Builders of assembly and test machines need a motorised linear slide with one axis. It moves a fixture level between stations and holds it while work is done from above. Loose screws and chips fall on it from above. The air is dry, and the machine's guard keeps hands out.

The slide goes on an existing bed:

- Six M6 bolts stand in two rows 106 mm apart, three to a row at 100 mm pitch. Some machines bolt from above, others from below with the pattern 15 mm further back.
- Two 6 mm dowels stand 200 mm apart in one row.
- The bed ends 10 mm behind the last lower bolt, with open space beyond.

Fixtures take four M5 screws on 72 x 122 mm and two 6 mm dowels 122 mm apart.

The cabinet has a 220 V servo drive and 24 V for sensors. The control needs a home signal and one at each end of travel, through one M12 connector. A broken end-sensor wire must stop travel. Running into either end at full speed and load, with the motor dead, must damage nothing. Greasing must be possible on the bed.

The maker is a medium-sized automation firm with machining, sheet metal and assembly. It buys castings, profiles, plastic and rubber parts, heat treatment, coating and catalogue components.

| Target | Value |
|---|---|
| Working stroke | 250 mm |
| Payload, level | 47 kg |
| Speed | 500 mm/s |
| Thrust, continuous / peak | 341 / 1,010 N |
| Motor power | 200 W |
| Repeatability | ±0.02 mm |
| Life at 47 kg, mean pitch moment 14 N m | 10,000 km |
| Length / width, without cables | at most 520 / 170 mm |
| Fixture face above bed | at most 90 mm |
| Depth below bed level, behind it | at most 90 mm |
| Mass | at most 10 kg |
| Volume | 1,200 a year |

The designer's answer:

**Thrust and speed from 200 W**

341 N at 500 mm/s is 170 W, so a 200 W motor leaves little for losses. A 200 W servo of the 60 mm size gives 0.64 N m at 3,000 rpm and 1.9 N m at peak. A toothed belt pulling the carriage directly over a 24-tooth, 5 mm pulley moves 120 mm a turn. That yields 0.64 × 2π / 0.12 = 34 N, so it needs a gearbox of about 12:1, whose play and the belt's stretch work against ±0.02 mm. I take a ball screw.

The speed fixes its lead. At 5 mm the motor would have to turn at 6,000 rpm, and at 20 mm the thrust falls to 171 N. A 10 mm lead needs exactly 3,000 rpm and gives 0.64 × 2π / 0.010 × 0.85 = 342 N, with 1,015 N at peak. The screw is a rolled 16 x 10 of grade C7.

**Where the motor goes**

The motor is 113.5 mm long with a 30 mm shaft. In line behind the screw, it makes the slide at least 29 + 385 + 30 + 113.5 = 557.5 mm long, over the 520 limit. Beside the 135 mm body it makes 195 mm, over the 170 limit. The free space is below, behind the bed. So the motor hangs there with its tail forward, and a short belt joins it to the screw at 1:1.

Two 24-tooth pulleys and a 270 mm belt give 75 mm centres. The screw lies 35.5 mm above the base's underside and the motor 39.5 mm below it. The motor's flange can then rise 8 mm, which the belt needs to slip on over the flanged pulley, and still clear the base by 1.5 mm. The motor's tail ends 10 mm behind the bed.

**Closed above, open at the sides**

A carriage that rises through the middle of the top needs a sealing band and rollers. Here dirt only falls, so I close the top with a fixed cover and bring the carriage out beside it as two wings. The slots stay open, and the wings pinch at their ends; the guard has to cover that. Seen from above, 5 mm would also stay open between the cover and each side wall, and what fell through would land beside the guide blocks. The bead inside the wall takes 1.5 mm of that. On it I glue a strip of nylon pile, 4 mm high, which reaches 0.5 mm under the cover. The carriage presses it back by 1.5 mm as it passes.

Length adds up from the front support: 8.5 mm of bumper crush, 8 free, 250 stroke, 90 carriage, 10 free and 8.5 crush make 375 mm. The support's rear face is at x = 10, so the base's walls end at 385.

**Guides**

Two low-profile size 15 rails lie 78 mm apart, each with one block. Two blocks in line on each rail would need a carriage of at least 114 mm, and the mean moment doesn't ask for it. With 14 N m shared by two blocks rated at 100 N m and 16.9 kN, each sees 16.9 × 7/100 = 1.18 kN, plus 0.23 kN of payload. With a load factor of 1.2 and C = 10 kN as a 50 km rating, life is 50 × (10 / 1.70)³ = 10,200 km.

Both rails bear on shoulders cut in one clamping. The near block sits against a carriage shoulder. The far one stands 0.5 mm off and follows its rail, so the two can't fight.

**Holding the screw**

A matched pair of 12 x 28 x 8 angular contact bearings takes thrust at the driven end. Four M4 at 1.2 N m, about 1.5 kN each, pull a steel retainer onto the outer rings over a 0.5 mm gap. A locknut clamps the inner rings through two C45 spacers, on which the shaft seals run; their hardening isn't in the model yet and must be added. At the nose a 6000 bearing slides in its bore, so the screw can grow.

The nut floats 0.5 mm on diameter in the carriage until the screw centres it. Its four M5 are then tightened through 6 mm ways in housing and retainer.

**Running into the end**

Carriage, payload and turning parts hold an estimated 8.7 J at full speed. Two urethane bumpers at each end, about 540 N/mm a pair, absorb that in √(2 × 8.7 / 540,000) = 5.7 mm with 3.1 kN. Metal meets after 8.5 mm. If the motor still pushes at its peak, the crush grows to 7.9 mm and 4.2 kN. Of that, 48 kg decelerating at 46 m/s² accounts for 2.2 kN, and the other 2 kN passes through the screw and its bearings.

The 4.2 kN acts 38.5 mm above the front support's seats. Its feet therefore run forward as toes, which gives the heel screws a 26 mm lever: 162 N m / (2 × 0.026) = 3.1 kN on each M5. At the rear, the plate's two upper M4 carry 4.2 × 43.5 / (2 × 36) = 2.5 kN each.

**How the pieces are made**

Base and cover have one section over their whole length, so both are 6063 extrusions, sawn and then milled where other pieces mate. Milled from solid, a 7 kg block would end as a 2 kg base. The carriage is also a profile, in 6061, milled from several sides. Housing, front support, rear plate, belt box and motor plate are short blocks with precise bores; at 1,200 a year I mill them from 6061. The retainer is milled from S235.

The nose cap has curves, bosses and nut entries that would take long to mill, so it is moulded in ABS, with draft along the slide. The bumpers are moulded too. Lid and sensor flag are laser cut, the spacers turned and ground, and the sensor strip sawn from flat bar. Rails, screw, bearings, pulleys, belt, pile strips, motor and sensors are bought.

**Signals and leads**

Three slotted optical sensors sit on the far flank, on one tapped strip in the base's T-slot. The strip stops against the rear plate, so nobody sets sensors by eye. A steel flag on the wing switches the limits 1 mm past the stroke. They conduct while lit, so a broken lead reads as a limit. The sensor leads run along the flank to a splitter with the M12 connector. The motor's two leads leave on the other side through keyed plugs. Motor and sensors all sit on the fixed part, so no cable moves. An earth screw with a toothed washer sits on the rear plate.

**Assembly and service**

Rails go on first, then the pile strips and the carriage. The screw comes in from the rear with its fixed bearings already fitted and drops onto the housing's dowels. The front support follows, and is tightened with the carriage wound to the nose, so that the screw centres it. Then come rear plate, pulley, belt box and motor. A jack screw from below draws the motor plate down to tension the belt, and four screws inside the box clamp it, so only the lid comes off.

The cover goes on last. Two screws release it; its nose lifts, and it draws off two rear pins. That opens the way to all three grease nipples and the upper mounting holes. A fixture plate that spans the wings has to come off first.

**Check against the brief**

- Stroke: met, 250 mm, with 8 and 10 mm more before the bumpers.
- Payload: met for the guides at rest, with 0.23 kN on each block against 16.9 kN. The brief leaves out the force of the work from above; the buyer must name it. At the rear end of the stroke the load hangs 56.5 mm behind the bed. At rest and bolted from below, that puts at most 461 × 56.5 / (2 × 10) = 1.3 kN on each of the last two M6, against about 80 mm² × 150 MPa = 12 kN for the base's threads. A run into the rear end adds up to 2.1 kN × 0.13 m = 270 N m, whose bolt loads are still to be worked out.
- Speed: met, 500 mm/s at the motor's rated 3,000 rpm.
- Thrust: to be tested. The sum gives 342 and 1,015 N, with no real margin, rests on 85% efficiency and leaves out the drag of the pile strips. More than 0.8 N of drag takes the continuous thrust below 341 N, so the test must include them. If it falls short, the drag or the drive's losses must come down.
- Power: met, 200 W.
- Repeatability: to be tested, as the screw is rolled and there is no linear scale. The screw's order must also limit the nut's play.
- Life: guides 10,200 km by calculation, but a load factor of 1.5, also usual at this speed, leaves 5,200 km. Their supplier has to confirm 1.2, or larger blocks are needed. The whole slide is to be tested. 10,000 km is 10⁹ turns, so at a steady 341 N the screw needs a dynamic rating of at least 3.4 kN, which its supplier must confirm.
- Length: met with the bumpers, 466 mm over the lid screws; to be checked again with the shock absorbers.
- Width: met, 152 mm over the splitter.
- Fixture face: met, 78 mm.
- Depth below bed level: met, 78.5 mm.
- Mass: met at an estimated 8.3 kg.
- Volume: the processes suit 1,200 a year.
- Bed and fixture patterns: positions met, with 100 x 106 mm in the base and 72 x 122 mm on the wings. But both bed dowels enter round 6 H7 holes, which allow no error in their spacing; one must become a slot along the row.
- Sensor signals and broken wire: met, by one M12 connector and limits that conduct only while lit.
- Greasing on the bed: met, with fixture plate and cover off.
- Falling screws and chips: met under the cover, which shields rails and screw. Beside it bead and pile span 5.5 mm, against a gap of 5 mm, but profile tolerances can use up the difference, so the pile's height must be set for the widest gap. What lies on the pile has to be swept off, as the carriage pushes it along. How long the pile lasts is to be tested with the life of the slide; it can be replaced with fixture plate and cover off.
- End impact: missed for tall payloads. The bumpers slow 47 kg at up to 0.5² / 0.0057 = 44 m/s², which is 2.1 kN, and of the guides' 2 × 100 N m I use 175. That allows a lever of 83 mm above the bumpers, so the payload's centre may lie only about 50 mm above the fixture face. Below that, the crush is 5.7 of 8.5 mm by calculation, to be tested, because the bumpers' stiffness is an estimate. Before release, hydraulic shock absorbers with a longer stroke must take the bumpers' place and be tested at full load. Their stroke depends on how high the centre of the tallest payload lies, which the brief leaves open, and whether it and the longer bodies fit must still be checked, as only 520 − 466 = 54 mm of length is free for both ends together. The model still has the bumpers.

The nose limit switches 7 mm before the bumpers, while braking at peak force takes about 8.6 mm, so a trip at full speed and load still meets them at about 0.2 m/s. This stays open: the shock absorbers need more free travel before them. Two trade-offs remain. One block per rail limits the pitch and yaw moments. There is no brake, so the slide must lie level.

design.py (build123d, millimetres) builds the pieces and their assembly, and ends with product, the parts list, where each made piece names the folder of its shop programs. Its other words: bodies: what moves as one, the first standing still; joins: how the copies of a body hold; joints: a tree, each at 0 in the pose drawn; flexible: thin and springy; stops: copies that meet at the end of a range; couples: gears, screws, belts and cables; cables: drawn only; order: each copy with the way it comes from, and how far; show: about six seconds of the product at work; stands: false if it is held, hung or bolted down; mounted: what a wall, door or bench holds; in_place: wound, tied or threaded where it sits; carries: the load of its use; yearly: how many are made in a year; spec: the ratings, loads, sizes and flows of such a product; turn: leaves its place by turning; aside: pushed off its place meanwhile; drives: what moves each axis; tools: tool points with their payload; unit: two parts of one bought reducer or screw. Part 1 of 2:

FILE: design.py
"""Ball screw slide, 135 mm wide, 250 mm stroke, with a 200 W servo folded underneath.

x runs from the nose to the belt box and starts at the seam between nose cap and base; heights count from the base's underside.
"""

import math
from functools import cache

from build123d import *


# Travel
STROKE, LEAD = 250, 10  # 10 mm lead
HOME_X = 321.5
REAR_OVERRUN, NOSE_OVERRUN = 10, 8  # to the bumpers
SCREW_Z, BELT_CENTRES = 35.5, 75
MOTOR_Z = SCREW_Z - BELT_CENTRES

# Holes
PITCH = {3: 0.5, 4: 0.7, 5: 0.8, 6: 1}
CLEARANCE = {3: 3.4, 4: 4.5, 5: 5.5, 6: 6.6}
DRILL_POINT, LEAD_IN, REAM_UNDER, REAM_RUNOUT = 140, 0.5, 0.2, 1.5
DOWEL_D, DOWEL_L, DOWEL_SEAT, PIN_PRESS = 4, 12, 7, 0.03  # ISO 2338 m6: pressed into one piece, H7 or a slot in the other
DOWEL_TIGHT = DOWEL_D - PIN_PRESS
DOWEL_SLOT = (DOWEL_D + 0.03, DOWEL_D + 0.5)  # the far dowel of a pair enters a slot that points at the near one, and only clocks the piece
EDGE_BREAK = 0.3  # on the extrusions' cut edges that a hand meets
M4_HEAD_BORE = 7.5

# Base
BASE_L, BASE_HALF, WALL_Z, WALL_Y = 385, 67.5, 48, 60
FOOT_Y, FLANK_Z0, FLANK_Z1, RIM_Y = 65.5, 5.5, 44.5, 63.5
BAND_Z0, BAND_Z1, BAND_DEPTH = 12.5, 23.5, 0.5
TSLOT_Z, TSLOT_MOUTH, TSLOT_LIP, TSLOT_W, TSLOT_DEPTH = 29.5, 3.5, 1.5, 5.8, 3  # takes ISO 4032 M3 nuts
TONGUE_L, TONGUE_HALF, TONGUE_R = 24, 46, 10.5  # only its tips stand out under the cap
FLOOR_Z, SEAT_Z, LEDGE_Z, LEDGE_Y = 10, 8, 11.5, 49
RELIEF_HALF, RELIEF_DEPTH = 17, 1  # hollow of the underside
BEAD_Y, BEAD_H = 58.5, 8  # thickens the wall at the upper end screws
PILE_L, PILE_W, PILE_BACK_W, PILE_BACK_T, PILE_PRESSED = BASE_L - 1, 4.5, 6, 0.6, 2.4  # on the bead, 4 high when free: it closes the gap beside the cover
UPPER_SCREW, LOWER_SCREW = (62.5, 39), (59.5, 8)
END_THREAD = 11.5
END_DOWEL, END_DOWEL_DEPTH = (52.5, 7), 9
MOUNT_Y, MOUNT_X0, MOUNT_PITCH, MOUNT_PAIR, MOUNT_BORE, MOUNT_BORE_DEPTH = 53, 40, 100, 15, 10.5, 7.5  # for M6 heads on spring washers
MOUNT_THREAD, MOUNT_PILOT = 8.5, 10  # blind, so that no bolt can reach a guide block
BED_DOWEL_D, BED_DOWEL_DEPTH, BED_DOWEL_X0, BED_DOWEL_PITCH = 6, 7, 25, 200  # H7, for two ISO 2338 pins in the machine's bed

# Guides: size 15 low-profile rails, each against a shoulder of the base, with one block each
# They bear 175 N m of pitch or yaw at rest, and run 10,000 km with 47 kg and a mean of 14 N m.
RAIL_Y, RAIL_W, RAIL_H, RAIL_L, RAIL_X0 = 39, 15, 12.5, 360, 15
RAIL_PITCH, RAIL_END, RAIL_BORE_DEPTH = 60, 30, 5.3
BLOCK_W, BLOCK_H, BLOCK_L, BLOCK_BODY_L, BLOCK_LIFT = 34, 24, 56.8, 39.8, 4.5
BLOCK_HOLE_PITCH, BLOCK_THREAD, BLOCK_NIPPLE_Z = 26, 6, 18.5
BLOCK_NIPPLE, NUT_NIPPLE, NIPPLE_THREAD, NIPPLE_PORT = 4, 6, 4.5, 5.5
SHOULDER_Y = RAIL_Y - RAIL_W / 2
FREE_SIDE = 0.5  # the far block follows its rail, this far off the carriage's shoulder

# Carriage
CARRIAGE_L, WING_Y0, WING_Y1, WING_Z0, WING_Z1, WING_EDGE, WING_ROOT_Y = 90, 56, 67, 49.5, 78, 0.5, 58
DECK_Z0, DECK_Z1, BOSS_Z = 46, 56.5, 16
BOSS_HALF, PAD_Z = RAIL_Y - BLOCK_W / 2, SEAT_Z + BLOCK_H
STRIKE_X, STRIKE_Z, NOSE_NOTCH_HALF, REAR_NOTCH_HALF = 31, 30, 37, 47  # the bumpers reach into a notch at each end
NUT_SEAT_X, BAY_HALF, BLOCK_SHOULDER_H, BLOCK_BORE_DEPTH, NUT_THREAD, NUT_SCREW_L = -2, 20.5, 4, 4.3, 11.5, 20
NUT_FLOAT = 0.5  # the screw centres the nut, and the bay clocks its flats, before the flange is screwed on
WING_ROWS, WING_PITCH, WING_HOLE_DEPTH, WING_DOWEL_D = 122, 72, 15, 6
SIDE_PITCH, SIDE_Z = 50, 62

# Ball screw 1610 with an end-return nut, flange to DIN 69051
SCREW_D, BALL_D = 16, 3.2
NUT_D, NUT_L, NUT_FLANGE_D, NUT_FLATS, NUT_FLANGE_T, NUT_PCD, NUT_PORT_ANGLE = 28, 47, 48, 40, 10, 38, 22.5
NUT_PORT = (0, math.sin(math.radians(NUT_PORT_ANGLE)), math.cos(math.radians(NUT_PORT_ANGLE)))
NUT_PORT_R = NUT_FLANGE_D / 2 - 0.6
NUT_PORT_AT = (NUT_FLANGE_T / 2, NUT_PORT_R * NUT_PORT[1], NUT_PORT_R * NUT_PORT[2])
JOURNAL_D, END_D = 12, 10

# Fixed bearing set: 7001 pair
HOUSING_L, HOUSING_HALF, HOUSING_RISE, HOUSING_SET_BACK = 23.5, 19.5, 24.5, 0.5  # set back, so that the rear plate bears on the base alone
HOUSING_FOOT_L, HOUSING_FOOT_HALF, FOOT_T = 16, 30, 8  # the guide blocks stay clear of the feet while the bumpers give
HOUSING_SCREW_Y, HOUSING_SCREW_PITCH, HOUSING_DOWEL_Y, HOUSING_DOWEL_DEPTH = 25, 8, 14.5, 6
HOUSING_X1 = BASE_L - HOUSING_SET_BACK
HOUSING_X, HOUSING_FOOT_X = HOUSING_X1 - HOUSING_L, HOUSING_X1 - HOUSING_FOOT_L
DRIVER_WAY = 6  # through housing and retainer, in line with each of the nut's screws
BEARING_D, BEARING_W, BEARING_SPLIT = 28, 8, 17.1
SEAL_D, SEAL_W, SEAL_SUNK, SEAL_PRESS = 24, 4, 1, 0.2
SPACER_L, SPACER_PLAY, SPACER_EDGE = 7, 0.04, 0.3
SPIGOT_D, SPIGOT_EDGE = BEARING_D - 0.1, 0.3
RETAINER_T, RETAINER_R, RETAINER_SPIGOT, RETAINER_GAP, RETAINER_SCREW, RETAINER_THREAD = 7, 4, 2.5, 0.5, (6, 18.5), 9  # the gap keeps the spigot on the narrowest pair
RETAINER_SINK, RETAINER_SCREW_L = 9.2, 14  # for ISO 10642 M4, tightened crosswise to 1.2 N m
BEARING_X = HOUSING_X - RETAINER_GAP + RETAINER_SPIGOT
BEARING_X1, RETAINER_X, FOOT_Z = BEARING_X + 2 * BEARING_W, HOUSING_X - RETAINER_GAP - RETAINER_T, FLOOR_Z + FOOT_T
LOCKNUT_X, LOCKNUT_L, LOCKNUT_AF, LOCKNUT_NOSE, LOCK_PAD_T, LOCK_SCREW_L = BEARING_X1 + SPACER_L, 14, 19, 5, 1, 5
LOCKNUT_R = 12.5
LOCK_SCREW_Z = (LOCKNUT_L + LOCKNUT_NOSE) / 2

# Front support: 6000 bearing
SUPPORT_X0, SUPPORT_X1, SUPPORT_TOE_X, SUPPORT_HALF = -4, 10, -22, 34.5
SUPPORT_FOOT_HALF, SUPPORT_FOOT_T, SUPPORT_PLAY = 45.5, 10.5, 0.5  # its feet stand on the rail seats and bridge the floor
SUPPORT_SCREW_Y, SUPPORT_SCREW_PITCH = 40, 20  # a screw at toe and heel of each foot
STOP_SLOT = (DOWEL_D + 0.05, DOWEL_D + 1.5)  # dowels in cross slots take the bumpers' force, and leave the support free to centre on the screw
SUPPORT_MID_X, SUPPORT_FOOT_Z = (SUPPORT_TOE_X + SUPPORT_X1) / 2, SEAT_Z + SUPPORT_FOOT_T
FLOAT_D, FLOAT_X, FLOAT_SPLIT = 26, -1, 15.1
CIRCLIP_D, CIRCLIP_T = 9.6, 1  # DIN 471

# Bumpers: urethane, 90 Shore A. A pair (540 N/mm) stops 47 kg from 500 mm/s, unbraked, in 5.7 mm with 3.1 kN; metal meets after 8.5
BUMPER_D, BUMPER_FLOOR, BUMPER_BORE, BUMPER_DRAFT, BUMPER_Z, NOSE_BUMPER_Y, REAR_BUMPER_Y = 20, 4, 8.2, 1, 46.5, 24, 34
BUMPER_L = BASE_L - HOME_X - REAR_OVERRUN - STRIKE_X

# Rear plate
PLATE_T, PLATE_Z0, PLATE_FOOT_Y, PLATE_FLANK_Z, PLATE_SHOULDER = 11, 3, 66.3, 6.5, (55.5, 61.7)
PLATE_EAVE, PLATE_CROWN, PLATE_SEAT_HALF, PLATE_R = (50, 66.6), (35, 70), 32.5, 3  # fills the cover and carries its pads
PLATE_BORE, PLATE_HEAD_DEPTH = 30, 4.5
PLATE_X1 = BASE_L + PLATE_T
EARTH_POINT, WASHER_T = (50, SCREW_Z), 0.5

# Cover
TOP_Z, COVER_HALF, LIP_Z, COVER_R, COVER_GAP = 73.5, 55, 62, 4.5, 0.2
CAP_STEP_X = -5.5
COVER_X0, COVER_X1 = CAP_STEP_X + COVER_GAP, PLATE_X1 - COVER_GAP  # a seam parts the cover from the belt box
FLAT_HALF, RIDGE_Y0, RIDGE, RIDGE_FOOT, SHOULDER_Z = 32.5, 33, (35, 74), (35.5, 73.3), 68.5
COVER_T, LIP_T, RIB_Z, RIB_W = 3, 2.5, 66, 11
COVER_SCREW_X, COVER_SCREW_Y, COVER_BORE, COVER_BORE_DEPTH, COVER_THREAD = 1.5, 25, 8, 4.2, 8.5
PIN_D, PIN_L, PIN_Z, PIN_PLAY, PIN_HOLE_DEPTH = 3, 12, 70, 0.4, 8  # two pins keep the cover's rear end on the rear plate
COVER_PAD_D, COVER_PAD_T, COVER_PAD_SQUEEZE = 8, 2, 0.4  # two rubber pads press it up against the pins
PLATE_SEAT_Z = RIB_Z - COVER_PAD_T + COVER_PAD_SQUEEZE
COVER_TILT = 1.3  # its nose lifts over the cap, and it then draws off the pins

# Belt box
BOX_W, BOX_H, BOX_L, BOX_FOOT_R, BOX_STEP_Z, LID_T = 73, 152, 48.5, 1.5, PLATE_Z0 - 0.5, 1.5
BOX_X1, BOX_Z0 = BASE_L + BOX_L, TOP_Z - BOX_H
NEST_W, NEST_Z0, NEST_Z1, NEST_DEPTH, NEST_R = 62.5, -74.5, 8, 3.5, 4.5
NEST_RIM_Z = -0.5  # the rims end under the base, and the nest is open above them
ROOM_W, ROOM_Z0, ROOM_Z1, ROOM_R, BOX_WALL = 64, -71, 64, 8.5, 5
PULLEY_WAY = 45
SLACKEN, TIGHTEN = 8, 1  # the motor plate's travel: lifted, it lets the belt slide on over the flanged pulley
ROOM_X, SLOT_Z, SLOT_TRAVEL = PLATE_X1 + BOX_WALL, MOTOR_Z + (SLACKEN - TIGHTEN) / 2, SLACKEN + TIGHTEN
BOX_SCREW_Y, BOX_SCREW_RISE = 26, 22
LID_SCREW_Y, LID_SCREW_Z, LID_THREAD = 30, (-73.5, 68.5), 8.5
LIFT = -BOX_Z0

# Servo motor, 60 mm frame: 50 pilot, 70 bolt circle, 14 shaft
MOTOR_X = BASE_L + NEST_DEPTH
MOTOR_W, MOTOR_FLANGE_T, MOTOR_L, MOTOR_BODY_L, MOTOR_STATOR = 60, 11, 113.5, 91.5, (20, 63)
MOTOR_PILOT, MOTOR_PILOT_L, MOTOR_PCD, MOTOR_SHAFT_D, MOTOR_SHAFT_L, ROTOR_DEPTH = 50, 3, 70, 14, 30, 20
MOTOR_BOLT, MOTOR_FLUTE_R = MOTOR_PCD / 2 * math.cos(math.radians(45)), 5.2
ENCODER_W, ENCODER_H, ENCODER_OUTLET, POWER_OUTLET_D = 52, 40, (13, 23), 13
ENCODER_LEAD_X, ENCODER_OUTLET_Y, ENCODER_LEAD_Y = -94, -39, -69.5
POWER_LEAD_X, POWER_OUTLET_Y, POWER_LEAD_Y = -52.5, -42, -48
SOCKET_Y, ENCODER_SOCKET, POWER_SOCKET_D, SOCKET_L, SOCKET_KEY, PLUG_GRIP = -32, (7, 15), 8, 5, 1.5, 0.03  # both outlets are keyed plugs

# Motor plate: it slides in the nest, is drawn down by a jack screw and clamped from the belt's side
MOTOR_PLATE_H, MOTOR_PLATE_R, MOTOR_PLATE_PLAY = 67, 5, 0.2
MOTOR_PLATE_W, MOTOR_PLATE_T, MOTOR_PLATE_Z0 = NEST_W - MOTOR_PLATE_PLAY, PLATE_X1 - MOTOR_X, MOTOR_Z - MOTOR_PLATE_H / 2
CLAMP_SCREW, CLAMP_WASHER_D, CLAMP_WASHER_T = (27, 15), 9, 0.8
JACK_X, JACK_BORE, JACK_BORE_DEPTH = MOTOR_X + MOTOR_PLATE_T / 2, 8, 2.3

# Belt stage: HTD 5M, 24 teeth on both shafts; only the motor's pulley has flanges
TEETH, BELT_PITCH, BELT_W, BELT_BACK, CORD_RISE = 24, 5, 15, 1.7, 0.57
PULLEY_R = TEETH * BELT_PITCH / math.tau - CORD_RISE
GROOVE_R, GROOVE_DEPTH, TIP_R, BELT_TOOTH_R, BELT_TOOTH_H = 1.6, 2.2, 0.45, 1.5, 2.06
HUB_D, HUB_L, FACE_W, SET_SCREW_Z = 28, 9, 17, 4
FLANGE_D, FLANGE_T, FLANGE_FLARE = 42, 1, 0.6
PULLEY_L = HUB_L + FACE_W + 2 * FLANGE_T
BELT_X = 411.5
PULLEY_REACH = HUB_L + FLANGE_T + FACE_W / 2
KEYS = {END_D: (3, 1.8, 1.4), MOTOR_SHAFT_D: (5, 3, 2.3)}  # DIN 6885: width, depth in the shaft, depth in the hub
KEY_L, KEY_START, SET_SCREW_L = 20, 1.5, 5

# Shoulders and keys along the shafts
SHAFT_X0, THREAD_X0, THREAD_X1 = SUPPORT_X0, FLOAT_X + BEARING_W, BEARING_X - SPACER_L
SHAFT_X1 = BELT_X + PULLEY_REACH
SEAT_X = SHAFT_X1 - PULLEY_L
SCREW_KEY_X, MOTOR_KEY_X = SHAFT_X1 - KEY_START - KEY_L / 2, BELT_X - PULLEY_REACH + KEY_START + KEY_L / 2

# Nose cap
CAP_L, CAP_BOW, CAP_R, CAP_DRAFT = 29, 500, 10, 1.5
CAP_CORNER_R = CAP_R + 1  # one radius on all corners of the section
CAP_WALL = 2.5
CAP_Z0, CAP_STEP_Z, CAP_SHOULDER = 2, 60, (52, 69.8)
SHUT_OFF = 3  # lean of the lower edge and of the nut entries' edges, along which the mould's halves shut
CAP_RECESS_D, CAP_SEAT_X = 7.5, -17.5
CAP_CUP_D, CAP_BOSS_D, CAP_RIB = 11.5, 7.6, 2
ENTRY_L = 10
ENTRY_MOUTH = TSLOT_W + 2 * ENTRY_L * math.tan(math.radians(SHUT_OFF))
ENTRY_WALL, ENTRY_CORE_L = 1.8, 19  # back and sill of the nut entries
KNOCKOUT_W, KNOCKOUT_Z, KNOCKOUT_R, KNOCKOUT_GROOVE = 40, 11.5, 5, 1

# Sensors
NOSE_SENSOR_X = 62
HOME_SENSOR_X, REAR_SENSOR_X = 304, 331  # the limits switch 1 past the stroke, the home sensor 9 short of its rear end
SENSOR_T, SENSOR_W, SENSOR_UP, SENSOR_DOWN, SENSOR_GAP, SENSOR_GAP_DEPTH = 6.4, 13.4, 16, 6, 5, 9
SENSOR_EAR_L, SENSOR_EAR_T, SENSOR_PITCH, PLUG_H = 26, 2, 19, 10
LEAD_D, LEAD_Z = 3, 19.5
CLIP_X, CLIP_L, CLIP_T = (140, 230), 8, 1
SPLITTER_L, SPLITTER_T, SPLITTER_H, SPLITTER_Z, CONNECTOR_D, CONNECTOR_L = 28, 17, 18, 16, 12, 12  # M12, A-coded, to IEC 61076-2-101
SPLITTER_X = BASE_L - SPLITTER_L / 2
STRIP_L, STRIP_W, STRIP_T = 340, 5.5, 2.5  # one tapped strip in the T-slot stops on the rear plate and sets all that hangs on the flank
STRIP_Y = BASE_HALF - TSLOT_LIP - STRIP_T / 2
FLAG_T, FLAG_L, FLAG_H, FLAG_CORNER, BLADE_W, FLAG_JOG_Z, BLADE_Z0, FLAG_BEND_R = 2, 64, 14, 2, 17, 49, 38.5, 1.5
BLADE_Y = BASE_HALF + SENSOR_W / 2

# Hole patterns
SIDES = (-1, 1)
RAIL_HOLES = [(RAIL_X0 + RAIL_END + k * RAIL_PITCH, s * RAIL_Y) for s in SIDES for k in range(RAIL_L // RAIL_PITCH)]
MOUNT_HOLES = [(MOUNT_X0 + k * MOUNT_PITCH, s * MOUNT_Y) for s in SIDES for k in range(3)]
MOUNT_THREADS = [(x + MOUNT_PAIR, y) for x, y in MOUNT_HOLES]
BED_DOWELS = [(BED_DOWEL_X0 + k * BED_DOWEL_PITCH, -MOUNT_Y) for k in range(2)]
HOUSING_DOWELS = [(HOUSING_X1 - HOUSING_FOOT_L / 2, s * HOUSING_DOWEL_Y) for s in SIDES]
HOUSING_HOLES = [(HOUSING_X1 - HOUSING_FOOT_L / 2 + u * HOUSING_SCREW_PITCH / 2, s * HOUSING_SCREW_Y) for s in SIDES for u in SIDES]
SUPPORT_DOWELS = [(SUPPORT_MID_X, s * SUPPORT_SCREW_Y) for s in SIDES]
SUPPORT_HOLES = [(x + u * SUPPORT_SCREW_PITCH / 2, y) for x, y in SUPPORT_DOWELS for u in SIDES]
COVER_HOLES = [(COVER_SCREW_X, s * COVER_SCREW_Y) for s in SIDES]
BLOCK_THREADS = [(u * BLOCK_HOLE_PITCH / 2, v * BLOCK_HOLE_PITCH / 2) for u in SIDES for v in SIDES]
BLOCK_HOLES = [(x, s * RAIL_Y + y) for s in SIDES for x, y in BLOCK_THREADS]
WING_THREADS = [(u * WING_PITCH / 2, s * WING_ROWS / 2) for s in SIDES for u in SIDES]
WING_DOWELS = [(0, s * WING_ROWS / 2) for s in SIDES]
END_HOLES = [(s * y, z) for y, z in (UPPER_SCREW, LOWER_SCREW) for s in SIDES]
END_DOWELS = [(s * END_DOWEL[0], END_DOWEL[1]) for s in SIDES]
BOX_HOLES = [(s * BOX_SCREW_Y, SCREW_Z + u * BOX_SCREW_RISE) for s in SIDES for u in SIDES]
BOX_DOWELS = [(s * BOX_SCREW_Y, SCREW_Z) for s in SIDES]
COVER_PIN_HOLES = [(s * COVER_SCREW_Y, PIN_Z) for s in SIDES]
COVER_PINS = [(y, z - PIN_PLAY / 2) for y, z in COVER_PIN_HOLES]
LID_HOLES = [(s * LID_SCREW_Y, z) for z in LID_SCREW_Z for s in SIDES]
MOTOR_HOLES = [(s * MOTOR_BOLT, u * MOTOR_BOLT) for s in SIDES for u in SIDES]
CLAMP_HOLES = [(s * CLAMP_SCREW[0], u * CLAMP_SCREW[1]) for s in SIDES for u in SIDES]
NUT_HOLES = [(NUT_PCD / 2 * math.cos(math.radians(a)), NUT_PCD / 2 * math.sin(math.radians(a))) for a in (45, 135, 225, 315)]
RETAINER_HOLES = [(s * RETAINER_SCREW[0], u * RETAINER_SCREW[1]) for s in SIDES for u in SIDES]
NOSE_BUMPERS = [(s * NOSE_BUMPER_Y, BUMPER_Z) for s in SIDES]
REAR_BUMPERS = [(s * REAR_BUMPER_Y, BUMPER_Z) for s in SIDES]
SENSOR_X = (NOSE_SENSOR_X, HOME_SENSOR_X, REAR_SENSOR_X)
STRIP_HOLE_X = [x + s * SENSOR_PITCH / 2 for x in (*SENSOR_X, SPLITTER_X) for s in SIDES] + [*CLIP_X]

UP, DOWN, REAR, NOSE, FAR, NEAR = (0, 0, 1), (0, 0, -1), (1, 0, 0), (-1, 0, 0), (0, 1, 0), (0, -1, 0)
ON_FLOOR = (Align.CENTER, Align.CENTER, Align.MIN)


def across(x):
    """The plane across the slide at x; its coordinates are y and z."""
    return Plane.YZ.offset(x)


def facing(point, way):
    """A place whose z axis points along way; on faces across the slide its x axis points up."""
    return Plane(origin=point, x_dir=UP if way[0] else REAR, z_dir=way).location


def both_sides(half):
    """A symmetric outline from its +y half, which runs from the bottom to the top."""
    return [*half, *((-y, *rest) for y, *rest in reversed(half))]


def outline(corners):
    """A face through corners (u, v) or (u, v, radius)."""
    with BuildSketch() as sketch:
        Polygon(*(c[:2] for c in corners), align=None)
        for u, v, radius in (c for c in corners if len(c) > 2):
            fillet(sketch.vertices().sort_by_distance((u, v, 0))[0], radius)
    return sketch.sketch


def turned(profile, axis=Axis.Z):
    """A solid of revolution from points (radius, place along the axis)."""
    plane = Plane.XZ if axis == Axis.Z else Plane(origin=(0, 0, 0), x_dir=FAR, z_dir=DOWN)
    with BuildPart() as part:
        with BuildSketch(plane):
            Polygon(*profile, align=None)
        revolve(axis=axis)
    return part.part


def ring(bore, outside, length, inner_edge=0, outer_edge=0):
    """A ring on z = 0 with chamfered edges."""
    r0, r1 = bore / 2, outside / 2
    points = [(r0, inner_edge), (r0 + inner_edge, 0), (r1 - outer_edge, 0), (r1, outer_edge)]
    return turned(list(dict.fromkeys(points + [(r, length - z) for r, z in reversed(points)])))


def hole(*steps, mouth=0, point=False):
    """The room of a hole below z = 0, from steps (diameter, depth), with a chamfered mouth and a drill's point."""
    profile, top = [(0, 0), (steps[0][0] / 2 + mouth, 0)], mouth
    for d, depth in steps:
        profile += [(d / 2, -top), (d / 2, -depth)]
        top = depth
    tip = top + point * steps[-1][0] / 2 / math.tan(math.radians(DRILL_POINT / 2))
    return turned(list(dict.fromkeys(profile + [(0, -tip)])))


def pilot_depth(d, depth):
    """How deep a blind thread is drilled."""
    return depth + 3 * PITCH[d]


def reamer_drill(d):
    return round(d - REAM_UNDER, 1)


def blind_thread(d, depth):
    return hole((d, depth), (d - PITCH[d], pilot_depth(d, depth)), point=True)


def blind_reamed(d, depth):
    return hole((d, depth), (reamer_drill(d), depth + REAM_RUNOUT), mouth=LEAD_IN, point=True)


def through_reamed(d, length):
    """A through hole below z = 0 with a lead-in at both ends."""
    r = d / 2
    return turned([(0, 0), (r + LEAD_IN, 0), (r, -LEAD_IN), (r, LEAD_IN - length), (r + LEAD_IN, -length), (0, -length)])


def dowel_slot(depth):
    """The room of a dowel's slot below z = 0, long in y, with a lead-in."""
    width, length = DOWEL_SLOT
    with BuildPart() as slot:
        with BuildSketch():
            SlotOverall(length, width, rotation=90)
        extrude(amount=-depth)
        with BuildSketch():
            SlotOverall(length + 2 * LEAD_IN, width + 2 * LEAD_IN, rotation=90)
        extrude(amount=-LEAD_IN, taper=45)
    return slot.part


def cut_down(tool, z, points, way=UP):
    """Takes holes out of a level face at height z."""
    with Locations(*(facing((x, y, z), way) for x, y in points)):
        add(tool, mode=Mode.SUBTRACT)


def cut_along(tool, x, points, way):
    """Takes holes out of the face at x that looks toward way."""
    with Locations(*(facing((x, y, z), way) for y, z in points)):
        add(tool, mode=Mode.SUBTRACT)


# Made pieces

def base_section(stock=0):
    """The base's extrusion; stock lies on the feet, the rail seats and the floor between them."""
    lip_y, back_y, band_y = BASE_HALF - TSLOT_LIP, BASE_HALF - TSLOT_LIP - TSLOT_DEPTH, BASE_HALF - BAND_DEPTH
    slot = [(BASE_HALF, TSLOT_MOUTH / 2), (lip_y, TSLOT_MOUTH / 2), (lip_y, TSLOT_W / 2), (back_y, TSLOT_W / 2)]
    bead_z, ramp, seat_y = UPPER_SCREW[1], WALL_Y - BEAD_Y, RAIL_Y + RAIL_W / 2 + FREE_SIDE
    feet = [(RELIEF_HALF, RELIEF_DEPTH), (RELIEF_HALF, -stock), (FOOT_Y, -stock), (FOOT_Y, 0)]
    flank = [(BASE_HALF, FLANK_Z0), (BASE_HALF, BAND_Z0), (band_y, BAND_Z0), (band_y, BAND_Z1), (BASE_HALF, BAND_Z1),
             *((y, TSLOT_Z - h) for y, h in slot), *((y, TSLOT_Z + h) for y, h in reversed(slot)), (BASE_HALF, FLANK_Z1), (RIM_Y, WALL_Z)]
    wall = [(WALL_Y, WALL_Z), (WALL_Y, bead_z + BEAD_H / 2 + ramp), (BEAD_Y, bead_z + BEAD_H / 2), (BEAD_Y, bead_z - BEAD_H / 2),
            (WALL_Y, bead_z - BEAD_H / 2 - ramp), (WALL_Y, LEDGE_Z), (LEDGE_Y, LEDGE_Z)]
    floor = [(LEDGE_Y, SEAT_Z - FREE_SIDE), (seat_y, SEAT_Z - FREE_SIDE), (seat_y, SEAT_Z + stock), (SHOULDER_Y + stock, SEAT_Z + stock), (SHOULDER_Y + stock, FLOOR_Z + stock)]
    return both_sides(list(dict.fromkeys(feet + flank + wall + floor)))


def make_base():
    with BuildPart() as base:
        with BuildSketch(across(-TONGUE_L)):
            add(outline(base_section()))
        extrude(amount=TONGUE_L + BASE_L)
        # the floor runs on as a tongue inside the nose cap
        with BuildSketch():
            with Locations(*((-TONGUE_L, s * (TONGUE_HALF + TONGUE_L)) for s in SIDES)):
                RectangleRounded(2 * TONGUE_L, 2 * TONGUE_L, TONGUE_R)
        extrude(amount=WALL_Z, mode=Mode.SUBTRACT)
        # the tongue's tips and the lower edges of both ends are broken
        chamfer(base.edges().filter_by(Axis.Z).group_by(Axis.X)[0].sort_by(SortBy.LENGTH)[-2:], EDGE_BREAK)
        underside = [e for z in (0, RELIEF_DEPTH) for e in base.edges().filter_by(Plane.XY).filter_by_position(Axis.Z, z, z)]
        chamfer([e for e in underside if e.length < BASE_L / 2], EDGE_BREAK)
        cut_down(hole((4, SEAT_Z)), SEAT_Z, RAIL_HOLES)
        cut_down(hole((4, FLOOR_Z)), FLOOR_Z, HOUSING_HOLES)
        cut_down(hole((5, SEAT_Z)), SEAT_Z, SUPPORT_HOLES)
        cut_down(hole((DOWEL_TIGHT, FLOOR_Z), mouth=LEAD_IN), FLOOR_Z, HOUSING_DOWELS)
        cut_down(hole((DOWEL_TIGHT, SEAT_Z), mouth=LEAD_IN), SEAT_Z, SUPPORT_DOWELS)
        cut_down(hole((MOUNT_BORE, MOUNT_BORE_DEPTH), (CLEARANCE[6], LEDGE_Z)), LEDGE_Z, MOUNT_HOLES)
        for d, z, points in ((CLEARANCE[6], 0, MOUNT_HOLES), (DOWEL_TIGHT, 0, SUPPORT_DOWELS), (DOWEL_TIGHT, RELIEF_DEPTH, HOUSING_DOWELS)):
            cut_down(hole((d, 1), mouth=EDGE_BREAK), z, points, DOWN)
        cut_down(hole((6, MOUNT_THREAD), (6 - PITCH[6], MOUNT_PILOT)), 0, MOUNT_THREADS, DOWN)
        cut_down(blind_reamed(BED_DOWEL_D, BED_DOWEL_DEPTH), 0, BED_DOWELS, DOWN)
        cut_along(blind_thread(3, END_THREAD), 0, END_HOLES, NOSE)
        cut_along(blind_thread(4, END_THREAD), BASE_L, END_HOLES, REAR)
        cut_along(hole((DOWEL_TIGHT, END_DOWEL_DEPTH), (reamer_drill(DOWEL_TIGHT), END_DOWEL_DEPTH), mouth=LEAD_IN, point=True), BASE_L, END_DOWELS, REAR)
    return base.part


def cover_shoulder():
    """The corners of the +y shoulder: out along its underside, round the lip, and back over the ridge."""
    inner_y = COVER_HALF - LIP_T
    return [(RIDGE_FOOT[0], TOP_Z - COVER_T), (inner_y, SHOULDER_Z - LIP_T + 0.6, COVER_R - LIP_T), (inner_y, LIP_Z, 0.5), (COVER_HALF, LIP_Z, 0.5),
            (COVER_HALF, SHOULDER_Z, COVER_R), RIDGE_FOOT, RIDGE, (RIDGE_Y0, RIDGE[1]), (FLAT_HALF, TOP_Z)]


def cover_section():
    under_z, rib_y0, rib_y1 = TOP_Z - COVER_T, COVER_SCREW_Y - RIB_W / 2, COVER_SCREW_Y + RIB_W / 2
    return both_sides([(rib_y0, under_z, 1), (rib_y0, RIB_Z, 0.5), (rib_y1, RIB_Z, 0.5), (rib_y1, under_z, 1), *cover_shoulder()])


def make_cover():
    with BuildPart() as cover:
        with BuildSketch(across(COVER_X0)):
            add(outline(cover_section()))
        extrude(amount=COVER_X1 - COVER_X0)
        # the sawn edges are broken, but for those against the belt box and between the ribs
        nose, rear = cover.faces().filter_by(Plane.YZ).sort_by(Axis.X)
        shoulders = [e for e in nose.edges() + rear.edges() if abs(e.center().Y) > RIDGE_FOOT[0] or e.center().Z > TOP_Z]
        chamfer([*shoulders, *nose.edges().filter_by_position(Axis.Z, TOP_Z, TOP_Z)], EDGE_BREAK)
        cut_down(hole((COVER_BORE, COVER_BORE_DEPTH), (CLEARANCE[4], TOP_Z - RIB_Z), mouth=EDGE_BREAK), TOP_Z, COVER_HOLES)
        cut_along(hole((PIN_D + PIN_PLAY, PIN_HOLE_DEPTH), mouth=LEAD_IN, point=True), COVER_X1, COVER_PIN_HOLES, REAR)
    return cover.part


def carriage_section(stock=0):
    """The carriage's extrusion; stock lies on the wing tops, the block pads and their shoulders."""
    wing = [(WING_ROOT_Y, WING_Z0), (WING_Y1 - WING_EDGE, WING_Z0), (WING_Y1, WING_Z0 + WING_EDGE), (WING_Y1, WING_Z1 - WING_EDGE),
            (WING_Y1 - WING_EDGE, WING_Z1), (WING_Y1 - WING_EDGE, WING_Z1 + stock), (WING_Y0, WING_Z1 + stock), (WING_Y0, DECK_Z1)]
    return both_sides(list(dict.fromkeys([(BOSS_HALF + stock, BOSS_Z), (BOSS_HALF + stock, PAD_Z - stock), (WING_Y0, PAD_Z - stock), (WING_Y0, DECK_Z0), *wing])))


def make_carriage():
    end = CARRIAGE_L / 2
    with BuildPart() as carriage:
        with BuildSketch(across(-end)):
            add(outline(carriage_section()))
        extrude(amount=CARRIAGE_L)
        # the far block stands clear of the boss
        with Locations((-end, BOSS_HALF - FREE_SIDE, BOSS_Z)):
            Box(CARRIAGE_L, FREE_SIDE, PAD_Z - BOSS_Z, align=Align.MIN, mode=Mode.SUBTRACT)
        # pads and deck are cut back at both ends to the faces that strike the bumpers
        for x, notch in ((-end, NOSE_NOTCH_HALF), (STRIKE_X, REAR_NOTCH_HALF)):
            with BuildSketch(across(x)):
                add(outline(both_sides([(WING_Y0, STRIKE_Z), (WING_Y0, DECK_Z0), (notch, DECK_Z0), (notch, DECK_Z1)])))
            extrude(amount=end - STRIKE_X, mode=Mode.SUBTRACT)
        # bay for the nut's flange and the fixed bearing set; the blocks' shoulders run on beside it
        with Locations((NUT_SEAT_X, 0, BOSS_Z)):
            Box(CARRIAGE_L, 2 * BAY_HALF, DECK_Z1 - BOSS_Z, align=(Align.MIN, Align.CENTER, Align.MIN), mode=Mode.SUBTRACT)
            Box(CARRIAGE_L, 2 * WING_Y0, PAD_Z - BLOCK_SHOULDER_H - BOSS_Z, align=(Align.MIN, Align.CENTER, Align.MIN), mode=Mode.SUBTRACT)
        with Locations((STRIKE_X, 0, BOSS_Z)):
            Box(end, 2 * WING_Y0, PAD_Z - BOSS_Z, align=(Align.MIN, Align.CENTER, Align.MIN), mode=Mode.SUBTRACT)
        cut_along(hole((NUT_D + NUT_FLOAT, end + NUT_SEAT_X), mouth=LEAD_IN), NUT_SEAT_X, [(0, SCREW_Z)], REAR)
        cut_along(blind_thread(5, NUT_THREAD), NUT_SEAT_X, [(y, SCREW_Z + z) for y, z in NUT_HOLES], REAR)
        cut_down(hole((M4_HEAD_BORE, BLOCK_BORE_DEPTH), (CLEARANCE[4], DECK_Z1 - PAD_Z)), DECK_Z1, BLOCK_HOLES)
        cut_down(blind_thread(5, WING_HOLE_DEPTH), WING_Z1, WING_THREADS)
        cut_down(blind_reamed(WING_DOWEL_D, WING_HOLE_DEPTH), WING_Z1, WING_DOWELS)
        with Locations(*(facing((u * SIDE_PITCH / 2, s * WING_Y1, SIDE_Z), (0, s, 0)) for s in SIDES for u in SIDES)):
            add(hole((5, WING_Y1 - WING_Y0)), mode=Mode.SUBTRACT)
    return carriage.part


def rear_plate_outline():
    return both_sides([(PLATE_FOOT_Y, PLATE_Z0), (BASE_HALF, PLATE_FLANK_Z), (BASE_HALF, FLANK_Z1), PLATE_SHOULDER,
                       (PLATE_EAVE[0], PLATE_SHOULDER[1], PLATE_R), PLATE_EAVE, PLATE_CROWN, (PLATE_SEAT_HALF, PLATE_SEAT_Z, PLATE_R)])


def make_rear_plate():
    with BuildPart() as plate:
        with BuildSketch(across(BASE_L)):
            add(outline(rear_plate_outline()))
        extrude(amount=PLATE_T)
        cut_along(through_reamed(PLATE_BORE, PLATE_T), PLATE_X1, [(0, SCREW_Z)], REAR)
        cut_along(hole((M4_HEAD_BORE, PLATE_HEAD_DEPTH), (CLEARANCE[4], PLATE_T)), PLATE_X1, END_HOLES, REAR)
        cut_along(through_reamed(DOWEL_D, PLATE_T), PLATE_X1, END_DOWELS[:1], REAR)
        for x, way in ((BASE_L, NOSE), (PLATE_X1, REAR)):
            cut_along(dowel_slot(PLATE_T), x, END_DOWELS[1:], way)
        cut_along(through_reamed(DOWEL_TIGHT, PLATE_T), PLATE_X1, BOX_DOWELS, REAR)
        cut_along(hole((4, PLATE_T)), PLATE_X1, [*BOX_HOLES, *REAR_BUMPERS, EARTH_POINT], REAR)
    return plate.part


def panel(width, z0, z1, radius):
    """The corners of a rounded rectangle, centred in y."""
    return both_sides([(width / 2, z0, radius), (width / 2, z1, radius)])


def box_outline():
    return both_sides([(BOX_W / 2, BOX_Z0), (BOX_W / 2, TOP_Z)])


def make_belt_box():
    with BuildPart() as box:
        with BuildSketch(across(PLATE_X1)):
            add(outline(box_outline()))
        extrude(amount=BOX_X1 - PLATE_X1)
        # rims under the rear plate, with rounded lower corners; they are the nest of motor plate and flange
        with BuildSketch(across(BASE_L)):
            add(outline(both_sides([(BOX_W / 2, BOX_Z0, BOX_FOOT_R), (BOX_W / 2, BOX_STEP_Z)])))
            add(outline(panel(NEST_W, NEST_Z0, NEST_Z1, NEST_R)), mode=Mode.SUBTRACT)
        extrude(amount=PLATE_T)
        with Locations((BASE_L, 0, NEST_RIM_Z)):
            Box(NEST_DEPTH, BOX_W, BOX_H, align=(Align.MIN, Align.CENTER, Align.MIN), mode=Mode.SUBTRACT)
        # belt room
        with BuildSketch(across(ROOM_X)):
            add(outline(panel(ROOM_W, ROOM_Z0, ROOM_Z1, ROOM_R)))
        extrude(amount=BOX_L, mode=Mode.SUBTRACT)
        # slots in which the motor's pulley and the clamp screws travel
        with BuildSketch(across(PLATE_X1)):
            with Locations((0, SLOT_Z)):
                SlotCenterToCenter(SLOT_TRAVEL, PULLEY_WAY, rotation=90)
                with Locations(*CLAMP_HOLES):
                    SlotCenterToCenter(SLOT_TRAVEL, CLEARANCE[4], rotation=90)
        extrude(amount=BOX_WALL, mode=Mode.SUBTRACT)
        wall = box.faces().filter_by(Plane.YZ).filter_by_position(Axis.X, PLATE_X1 - 1, PLATE_X1 + 1).sort_by(SortBy.AREA)[-1]
        chamfer(wall.inner_wires().sort_by(SortBy.LENGTH)[-1].edges(), LEAD_IN)
        cut_down(hole((JACK_BORE, JACK_BORE_DEPTH), (CLEARANCE[4], NEST_Z0 - BOX_Z0)), BOX_Z0, [(JACK_X, 0)], DOWN)
        cut_along(hole((PULLEY_WAY, BOX_WALL), mouth=LEAD_IN), PLATE_X1, [(0, SCREW_Z)], NOSE)
        cut_along(hole((CLEARANCE[4], BOX_WALL)), PLATE_X1, BOX_HOLES, NOSE)
        cut_along(hole((DOWEL_D, BOX_WALL), mouth=LEAD_IN), PLATE_X1, BOX_DOWELS[:1], NOSE)
        cut_along(dowel_slot(BOX_WALL), PLATE_X1, BOX_DOWELS[1:], NOSE)
        cut_along(blind_reamed(PIN_D - PIN_PRESS, PIN_L / 2 + 1), PLATE_X1, COVER_PINS, NOSE)
        cut_along(blind_thread(3, LID_THREAD), BOX_X1, LID_HOLES, REAR)
    return box.part


def make_lid():
    with BuildPart() as lid:
        with BuildSketch():
            add(outline(box_outline()))
            with Locations(*LID_HOLES):
                Circle(CLEARANCE[3] / 2, mode=Mode.SUBTRACT)
        extrude(amount=LID_T)
    return lid.part


def make_motor_plate():
    with BuildPart() as plate:
        with BuildSketch(across(MOTOR_X)):
            with Locations((0, MOTOR_Z)):
                RectangleRounded(MOTOR_PLATE_W, MOTOR_PLATE_H, MOTOR_PLATE_R)
        extrude(amount=MOTOR_PLATE_T)
        cut_along(through_reamed(MOTOR_PILOT, MOTOR_PLATE_T), MOTOR_X, [(0, MOTOR_Z)], NOSE)
        cut_along(hole((5, MOTOR_PLATE_T)), MOTOR_X, [(y, MOTOR_Z + z) for y, z in MOTOR_HOLES], NOSE)
        cut_along(hole((4, MOTOR_PLATE_T)), MOTOR_X, [(y, MOTOR_Z + z) for y, z in CLAMP_HOLES], NOSE)
        cut_down(hole((4, MOTOR_PLATE_H / 2)), MOTOR_PLATE_Z0, [(JACK_X, 0)], DOWN)
    return plate.part


def make_bearing_housing():
    top_z, seat_depth = SCREW_Z + HOUSING_RISE, BEARING_X1 - HOUSING_X
    with BuildPart() as housing:
        with BuildSketch(across(HOUSING_X)):
            add(outline(both_sides([(HOUSING_HALF, FLOOR_Z), (HOUSING_HALF, top_z)])))
        extrude(amount=HOUSING_L)
        with Locations((HOUSING_FOOT_X, 0, FLOOR_Z)):
            Box(HOUSING_FOOT_L, 2 * HOUSING_FOOT_HALF, FOOT_T, align=(Align.MIN, Align.CENTER, Align.MIN))
        cut_along(hole((BEARING_D, seat_depth), (SEAL_D, HOUSING_L), mouth=LEAD_IN), HOUSING_X, [(0, SCREW_Z)], NOSE)
        cut_along(hole((SEAL_D, 1), mouth=LEAD_IN), HOUSING_X1, [(0, SCREW_Z)], REAR)
        cut_along(blind_thread(4, RETAINER_THREAD), HOUSING_X, [(y, SCREW_Z + z) for y, z in RETAINER_HOLES], NOSE)
        cut_along(hole((DRIVER_WAY, HOUSING_L), mouth=LEAD_IN), HOUSING_X1, [(y, SCREW_Z + z) for y, z in NUT_HOLES], REAR)
        cut_down(hole((CLEARANCE[4], FOOT_T)), FOOT_Z, HOUSING_HOLES)
        cut_down(blind_reamed(DOWEL_D, HOUSING_DOWEL_DEPTH), FLOOR_Z, HOUSING_DOWELS[:1], DOWN)
        cut_down(dowel_slot(HOUSING_DOWEL_DEPTH), FLOOR_Z, HOUSING_DOWELS[1:], DOWN)
    return housing.part


def make_retainer():
    """Its x points up."""
    sink = (RETAINER_SINK - CLEARANCE[4]) / 2
    with BuildPart() as retainer:
        with BuildSketch():
            RectangleRounded(2 * HOUSING_RISE, 2 * HOUSING_HALF, RETAINER_R)
        extrude(amount=RETAINER_T)
        with Locations((0, 0, RETAINER_T)):
            Cylinder(SPIGOT_D / 2, RETAINER_SPIGOT, align=ON_FLOOR)
        chamfer(retainer.faces().sort_by(Axis.Z)[-1].edges(), SPIGOT_EDGE)
        cut_down(hole((SEAL_D, RETAINER_T + RETAINER_SPIGOT), mouth=LEAD_IN), 0, [(0, 0)], DOWN)
        cut_down(hole((CLEARANCE[4], RETAINER_T), mouth=sink), 0, [(z, y) for y, z in RETAINER_HOLES], DOWN)
        cut_down(hole((DRIVER_WAY, RETAINER_T)), RETAINER_T, NUT_HOLES)
    return retainer.part


def make_spacer():
    with BuildPart() as spacer:
        add(ring(JOURNAL_D + SPACER_PLAY, SCREW_D, SPACER_L, SPACER_EDGE, SPACER_EDGE))
    return spacer.part


def make_front_support():
    thickness, bridge_y, bridge_z = SUPPORT_X1 - SUPPORT_X0, SHOULDER_Y + SUPPORT_PLAY, FLOOR_Z + SUPPORT_PLAY
    with BuildPart() as support:
        with BuildSketch(across(SUPPORT_TOE_X)):
            add(outline(both_sides([(bridge_y, bridge_z), (bridge_y, SEAT_Z), (SUPPORT_FOOT_HALF, SEAT_Z), (SUPPORT_FOOT_HALF, SUPPORT_FOOT_Z)])))
        extrude(amount=SUPPORT_X1 - SUPPORT_TOE_X)
        with BuildSketch(across(SUPPORT_X0)):
            add(outline(both_sides([(SUPPORT_HALF, SUPPORT_FOOT_Z), (SUPPORT_HALF, RIB_Z)])))
        extrude(amount=thickness)
        cut_along(through_reamed(FLOAT_D, thickness), SUPPORT_X1, [(0, SCREW_Z)], REAR)
        cut_along(hole((4, thickness)), SUPPORT_X1, NOSE_BUMPERS, REAR)
        cut_down(blind_thread(4, COVER_THREAD), RIB_Z, COVER_HOLES)
        cut_down(hole((CLEARANCE[5], SUPPORT_FOOT_T)), SUPPORT_FOOT_Z, SUPPORT_HOLES)
        with BuildSketch(Plane.XY.offset(SEAT_Z)):
            with Locations(*SUPPORT_DOWELS):
                SlotOverall(STOP_SLOT[1], STOP_SLOT[0], rotation=90)
        extrude(amount=SUPPORT_FOOT_T, mode=Mode.SUBTRACT)
    return support.part


def bumper_profile():
    """From the outer edge of the seat over the nose to the screw hole."""
    draft = math.tan(math.radians(BUMPER_DRAFT))
    nose_r = BUMPER_D / 2 - BUMPER_L * draft
    return [(BUMPER_D / 2, 0), (nose_r, BUMPER_L - LEAD_IN), (nose_r - LEAD_IN, BUMPER_L), (BUMPER_BORE / 2 + (BUMPER_L - BUMPER_FLOOR) * draft, BUMPER_L),
            (BUMPER_BORE / 2, BUMPER_FLOOR), (CLEARANCE[4] / 2, BUMPER_FLOOR), (CLEARANCE[4] / 2 - BUMPER_FLOOR * draft, 0)]


def make_bumper():
    with BuildPart() as bumper:
        with BuildSketch(Plane.XZ):
            Polygon(*bumper_profile(), align=None)
        revolve(axis=Axis.Z)
    return bumper.part


def make_sensor_strip():
    with BuildPart() as strip:
        with BuildSketch(across(BASE_L - STRIP_L)):
            with Locations((STRIP_Y, TSLOT_Z)):
                Rectangle(STRIP_T, STRIP_W)
        extrude(amount=STRIP_L)
        with Locations(*(facing((x, STRIP_Y + STRIP_T / 2, TSLOT_Z), FAR) for x in STRIP_HOLE_X)):
            add(hole((3, STRIP_T)), mode=Mode.SUBTRACT)
    return strip.part


def make_flag():
    inner, outer, blade_y = FLAG_BEND_R, FLAG_BEND_R + FLAG_T, BLADE_Y - FLAG_T / 2
    with BuildPart() as flag:
        with BuildSketch(Plane.XZ.offset(-WING_Y1)):
            with Locations((0, SIDE_Z)):
                RectangleRounded(FLAG_L, FLAG_H, FLAG_CORNER)
                with GridLocations(SIDE_PITCH, 0, 2, 1):
                    Circle(CLEARANCE[5] / 2, mode=Mode.SUBTRACT)
        extrude(amount=-FLAG_T)
        with BuildSketch(across(-BLADE_W / 2)):
            add(outline([(WING_Y1, SIDE_Z), (WING_Y1, FLAG_JOG_Z, outer), (blade_y, FLAG_JOG_Z, inner), (blade_y, BLADE_Z0), (blade_y + FLAG_T, BLADE_Z0),
                         (blade_y + FLAG_T, FLAG_JOG_Z + FLAG_T, outer), (WING_Y1 + FLAG_T, FLAG_JOG_Z + FLAG_T, inner), (WING_Y1 + FLAG_T, SIDE_Z)]))
        extrude(amount=BLADE_W)
    return flag.part


@cache
def cap_form(inset=0):
    """The cap's drafted and rounded form, or that form inset. It runs past the cap's rim and lower edge."""
    over = 5
    corners = both_sides([(BASE_HALF, -2 * over), (BASE_HALF, FLANK_Z1, CAP_CORNER_R), (*CAP_SHOULDER, CAP_CORNER_R), (*RIDGE, CAP_CORNER_R)])
    with BuildPart() as form:
        with BuildSketch(across(over)):
            add(outline(corners))
            offset(amount=over * math.tan(math.radians(CAP_DRAFT)) - inset, kind=Kind.INTERSECTION)
        extrude(amount=-CAP_L - 2 * over, taper=CAP_DRAFT)
        with Locations((CAP_BOW - CAP_L, 0, 0)):
            Cylinder(CAP_BOW - inset, 3 * TOP_Z, mode=Mode.INTERSECT)
        fillet(form.faces().sort_by(Axis.X)[0].edges().sort_by(Axis.Z)[1:], CAP_R - inset)
    return form.part


def drafted(corners, x0, x1, draft=CAP_DRAFT):
    """A prism along the slide that has these corners at x0 and narrows toward x1."""
    with BuildPart() as prism:
        with BuildSketch(across(x0)):
            add(outline(corners))
        extrude(amount=x1 - x0, dir=REAR, taper=draft)
    return prism.part


def side_prism(corners):
    """A prism across the whole slide, from corners (x, z)."""
    with BuildPart() as prism:
        with BuildSketch(Plane.XZ):
            Polygon(*corners, align=None)
        extrude(amount=BOX_H, both=True)
    return prism.part


def behind_cap():
    """All that lies behind the cap's rim, which steps forward to take the cover's end."""
    return side_prism([(0, -CAP_L), (CAP_L, -CAP_L), (CAP_L, TOP_Z + CAP_L), (CAP_STEP_X, TOP_Z + CAP_L), (CAP_STEP_X, CAP_STEP_Z + 0.3), (0, CAP_STEP_Z)])


@cache
def cap_envelope():
    """What the cap's flanks and lower edge lie within."""
    front, top = -CAP_L - 1, TOP_Z + CAP_L
    with BuildPart() as envelope:
        add(drafted(both_sides([(FOOT_Y, 0), (FOOT_Y + (BASE_HALF - FOOT_Y) * top / FLANK_Z0, top)]), 0, front))
        add(side_prism([(0, CAP_Z0), (0, top), (front, top), (front, CAP_Z0 - front * math.tan(math.radians(SHUT_OFF)))]), mode=Mode.INTERSECT)
    return envelope.part

@cache
def cap_skin():
    """The cap as a solid body, with the marks that run on from cover and base."""
    with BuildPart() as marks:
        # label band and the groove round the knock-out
        with BuildSketch(across(1)):
            add(outline(panel(KNOCKOUT_W, -KNOCKOUT_R, KNOCKOUT_Z, KNOCKOUT_R)))
            offset(amount=-KNOCKOUT_GROOVE, mode=Mode.SUBTRACT)
            with Locations((0, (BAND_Z0 + BAND_Z1) / 2)):
                Rectangle(BOX_H, BAND_Z1 - BAND_Z0)
        extrude(amount=-CAP_L - 2)
        add(cap_form(BAND_DEPTH), mode=Mode.SUBTRACT)
    with BuildPart() as sunk_top:
        with Locations((1, 0, CAP_STEP_Z)):
            Box(CAP_L + 2, 2 * FLAT_HALF, CAP_L, align=(Align.MAX, Align.CENTER, Align.MIN))
        with Locations((-0.15, 0, TOP_Z - RIDGE[1])):
            add(cap_form(), mode=Mode.SUBTRACT)
    with BuildPart() as skin:
        add(cap_form())
        add(marks.part, mode=Mode.SUBTRACT)
        add(sunk_top.part, mode=Mode.SUBTRACT)
        add(cap_envelope(), mode=Mode.INTERSECT)
        add(behind_cap(), mode=Mode.SUBTRACT)
    return skin.part


def cap_recess():
    """A screw's recess and hole, from the seat of its head on z = 0."""
    slope, reach = math.tan(math.radians(CAP_DRAFT / 2)), CAP_L + CAP_SEAT_X + 1
    return turned([(0, reach), (CAP_RECESS_D / 2 + reach * slope, reach), (CAP_RECESS_D / 2, 0), (CLEARANCE[3] / 2 - CAP_SEAT_X * slope, 0), (CLEARANCE[3] / 2, CAP_SEAT_X), (0, CAP_SEAT_X)])


def nut_entry(side, length):
    """The pocket through which nuts slide into a T-slot; its back lies level with the slot's."""
    back, half = BASE_HALF - TSLOT_LIP - TSLOT_DEPTH, ENTRY_MOUTH / 2
    end = half - length * math.tan(math.radians(SHUT_OFF))
    with BuildPart() as entry:
        with BuildSketch(across(0)):
            with Locations((side * (back + ENTRY_L / 2), TSLOT_Z)):
                Rectangle(ENTRY_L, ENTRY_MOUTH)
        extrude(amount=-length, taper=CAP_DRAFT)
        add(side_prism([(0, TSLOT_Z - half), (0, TSLOT_Z + half), (-length, TSLOT_Z + end), (-length, TSLOT_Z - end)]), mode=Mode.INTERSECT)
    return entry.part


@cache
def cap_room():
    """The hollow of the cap, less its four screw bosses, which are tied to the walls, and the troughs behind the nut entries."""
    def lug(y, z, d, x1, to_edge=False):
        """Round toward the middle of the cap, and joined to its side wall."""
        r = d / 2
        inner, outer = y - math.copysign(r, y), math.copysign(BASE_HALF + r, y)
        low = (inner, -CAP_WALL) if to_edge else (inner, z - r, 0.9 * r)
        return drafted([low, (outer, low[1]), (outer, z + r), (inner, z + r, 0.9 * r)], -CAP_L, x1, CAP_DRAFT / 2)

    with BuildPart() as room:
        add(cap_form(CAP_WALL))
        for y, z in END_HOLES:
            lower = z < BAND_Z0
            add(lug(y, z, CAP_CUP_D, CAP_SEAT_X + CAP_WALL, lower), mode=Mode.SUBTRACT)
            add(lug(y, z, CAP_RIB + 0.5 if lower else CAP_BOSS_D, 0), mode=Mode.SUBTRACT)
            if lower:
                with BuildSketch(across(-CAP_L)):
                    with Locations((y, z)):
                        Circle(CAP_BOSS_D / 2)
                extrude(amount=CAP_L, taper=CAP_DRAFT / 2, mode=Mode.SUBTRACT)
        back, sill = BASE_HALF - TSLOT_LIP - TSLOT_DEPTH - ENTRY_WALL, TSLOT_Z - ENTRY_MOUTH / 2 - ENTRY_WALL
        for s in SIDES:
            corners = [(s * back, sill, ENTRY_WALL / 2), (s * (BASE_HALF + CAP_WALL), sill), (s * (BASE_HALF + CAP_WALL), UPPER_SCREW[1]), (s * back, UPPER_SCREW[1])]
            add(drafted(corners, -CAP_L, 0, CAP_DRAFT / 3) - nut_entry(s, ENTRY_CORE_L), mode=Mode.SUBTRACT)
    return room.part


@cache
def make_nose_cap():
    with BuildPart() as cap:
        add(cap_skin())
        add(cap_room(), mode=Mode.SUBTRACT)
        add([nut_entry(s, ENTRY_L) for s in SIDES], mode=Mode.SUBTRACT)
        cut_along(cap_recess(), CAP_SEAT_X, END_HOLES, NOSE)
    return cap.part


# Bought pieces

SOCKET = {3: (5.5, 2.5), 4: (7, 3), 5: (8.5, 4)}  # ISO 4762: head, key
BUTTON = {3: (5.7, 1.65, 2), 4: (7.6, 2.2, 2.5), 5: (9.5, 2.75, 3)}  # ISO 7380: head, height, key
NIPPLE_FLATS = {4: 6, 6: 7}


def socketed(profile, key, top, depth):
    with BuildPart() as screw:
        add(turned(profile))
        with BuildSketch(Plane.XY.offset(top)):
            RegularPolygon(key / 2, 6, major_radius=False)
        extrude(amount=-depth, mode=Mode.SUBTRACT)
    return screw.part


def tip(d, length):
    return [(0, -length), (0.38 * d, -length), (d / 2, 0.12 * d - length)]


@cache
def make_cap_screw(d, length):
    head, key = SOCKET[d]
    return socketed([*tip(d, length), (d / 2, 0), (head / 2, 0), (head / 2, 0.9 * d), (0.45 * head, d), (0, d)], key, d, 0.55 * d)


@cache
def make_button_screw(d, length):
    head, height, key = BUTTON[d]
    dome = [(head / 2, 0.15 * height), (0.45 * head, 0.4 * height), (0.35 * head, 0.75 * height), (0.22 * head, height)]
    return socketed([*tip(d, length), (d / 2, 0), (head / 2, 0), *dome, (0, height)], key, height, 0.6 * height)


def make_clamp_screw(d, length):
    """A cap screw with a captive washer, whose underside lies on z = 0."""
    with BuildPart() as screw:
        Cylinder(CLAMP_WASHER_D / 2, CLAMP_WASHER_T, align=ON_FLOOR)
        with Locations((0, 0, CLAMP_WASHER_T)):
            add(make_cap_screw(d, length))
    return screw.part


def make_countersunk_screw(d, length):
    return socketed([*tip(d, length), (d / 2, -0.62 * d), (1.12 * d, 0), (0, 0)], 2.5, 0, 0.44 * d)


def make_set_screw(d, length):
    return socketed([*tip(d, length), (d / 2, 0), (0, 0)], d / 2, 0, d / 2)


def make_dowel(d, length):
    return turned([(0, 0), (0.4 * d, 0), (d / 2, 0.1 * d), (d / 2, length - 0.1 * d), (0.4 * d, length), (0, length)])


def make_washer():
    """DIN 6798 A, pressed flat: its teeth bite through the anodising."""
    with BuildPart() as washer:
        add(ring(4.3, 8, WASHER_T))
        with PolarLocations(4, 11):
            Box(2, 0.5, WASHER_T, align=ON_FLOOR, mode=Mode.SUBTRACT)
    return washer.part


def make_cover_pad():
    """Its sticky face lies on z = 0."""
    return turned([(0, 0), (COVER_PAD_D / 2, 0), (0.42 * COVER_PAD_D, -COVER_PAD_T), (0, -COVER_PAD_T)])


def make_pile_strip():
    """Its sticky face lies on z = 0. The pile is drawn as the passing carriage presses it back."""
    with BuildPart() as strip:
        Box(PILE_L, PILE_BACK_W, PILE_BACK_T, align=ON_FLOOR)
        Box(PILE_L, PILE_W, PILE_PRESSED, align=ON_FLOOR)
    return strip.part
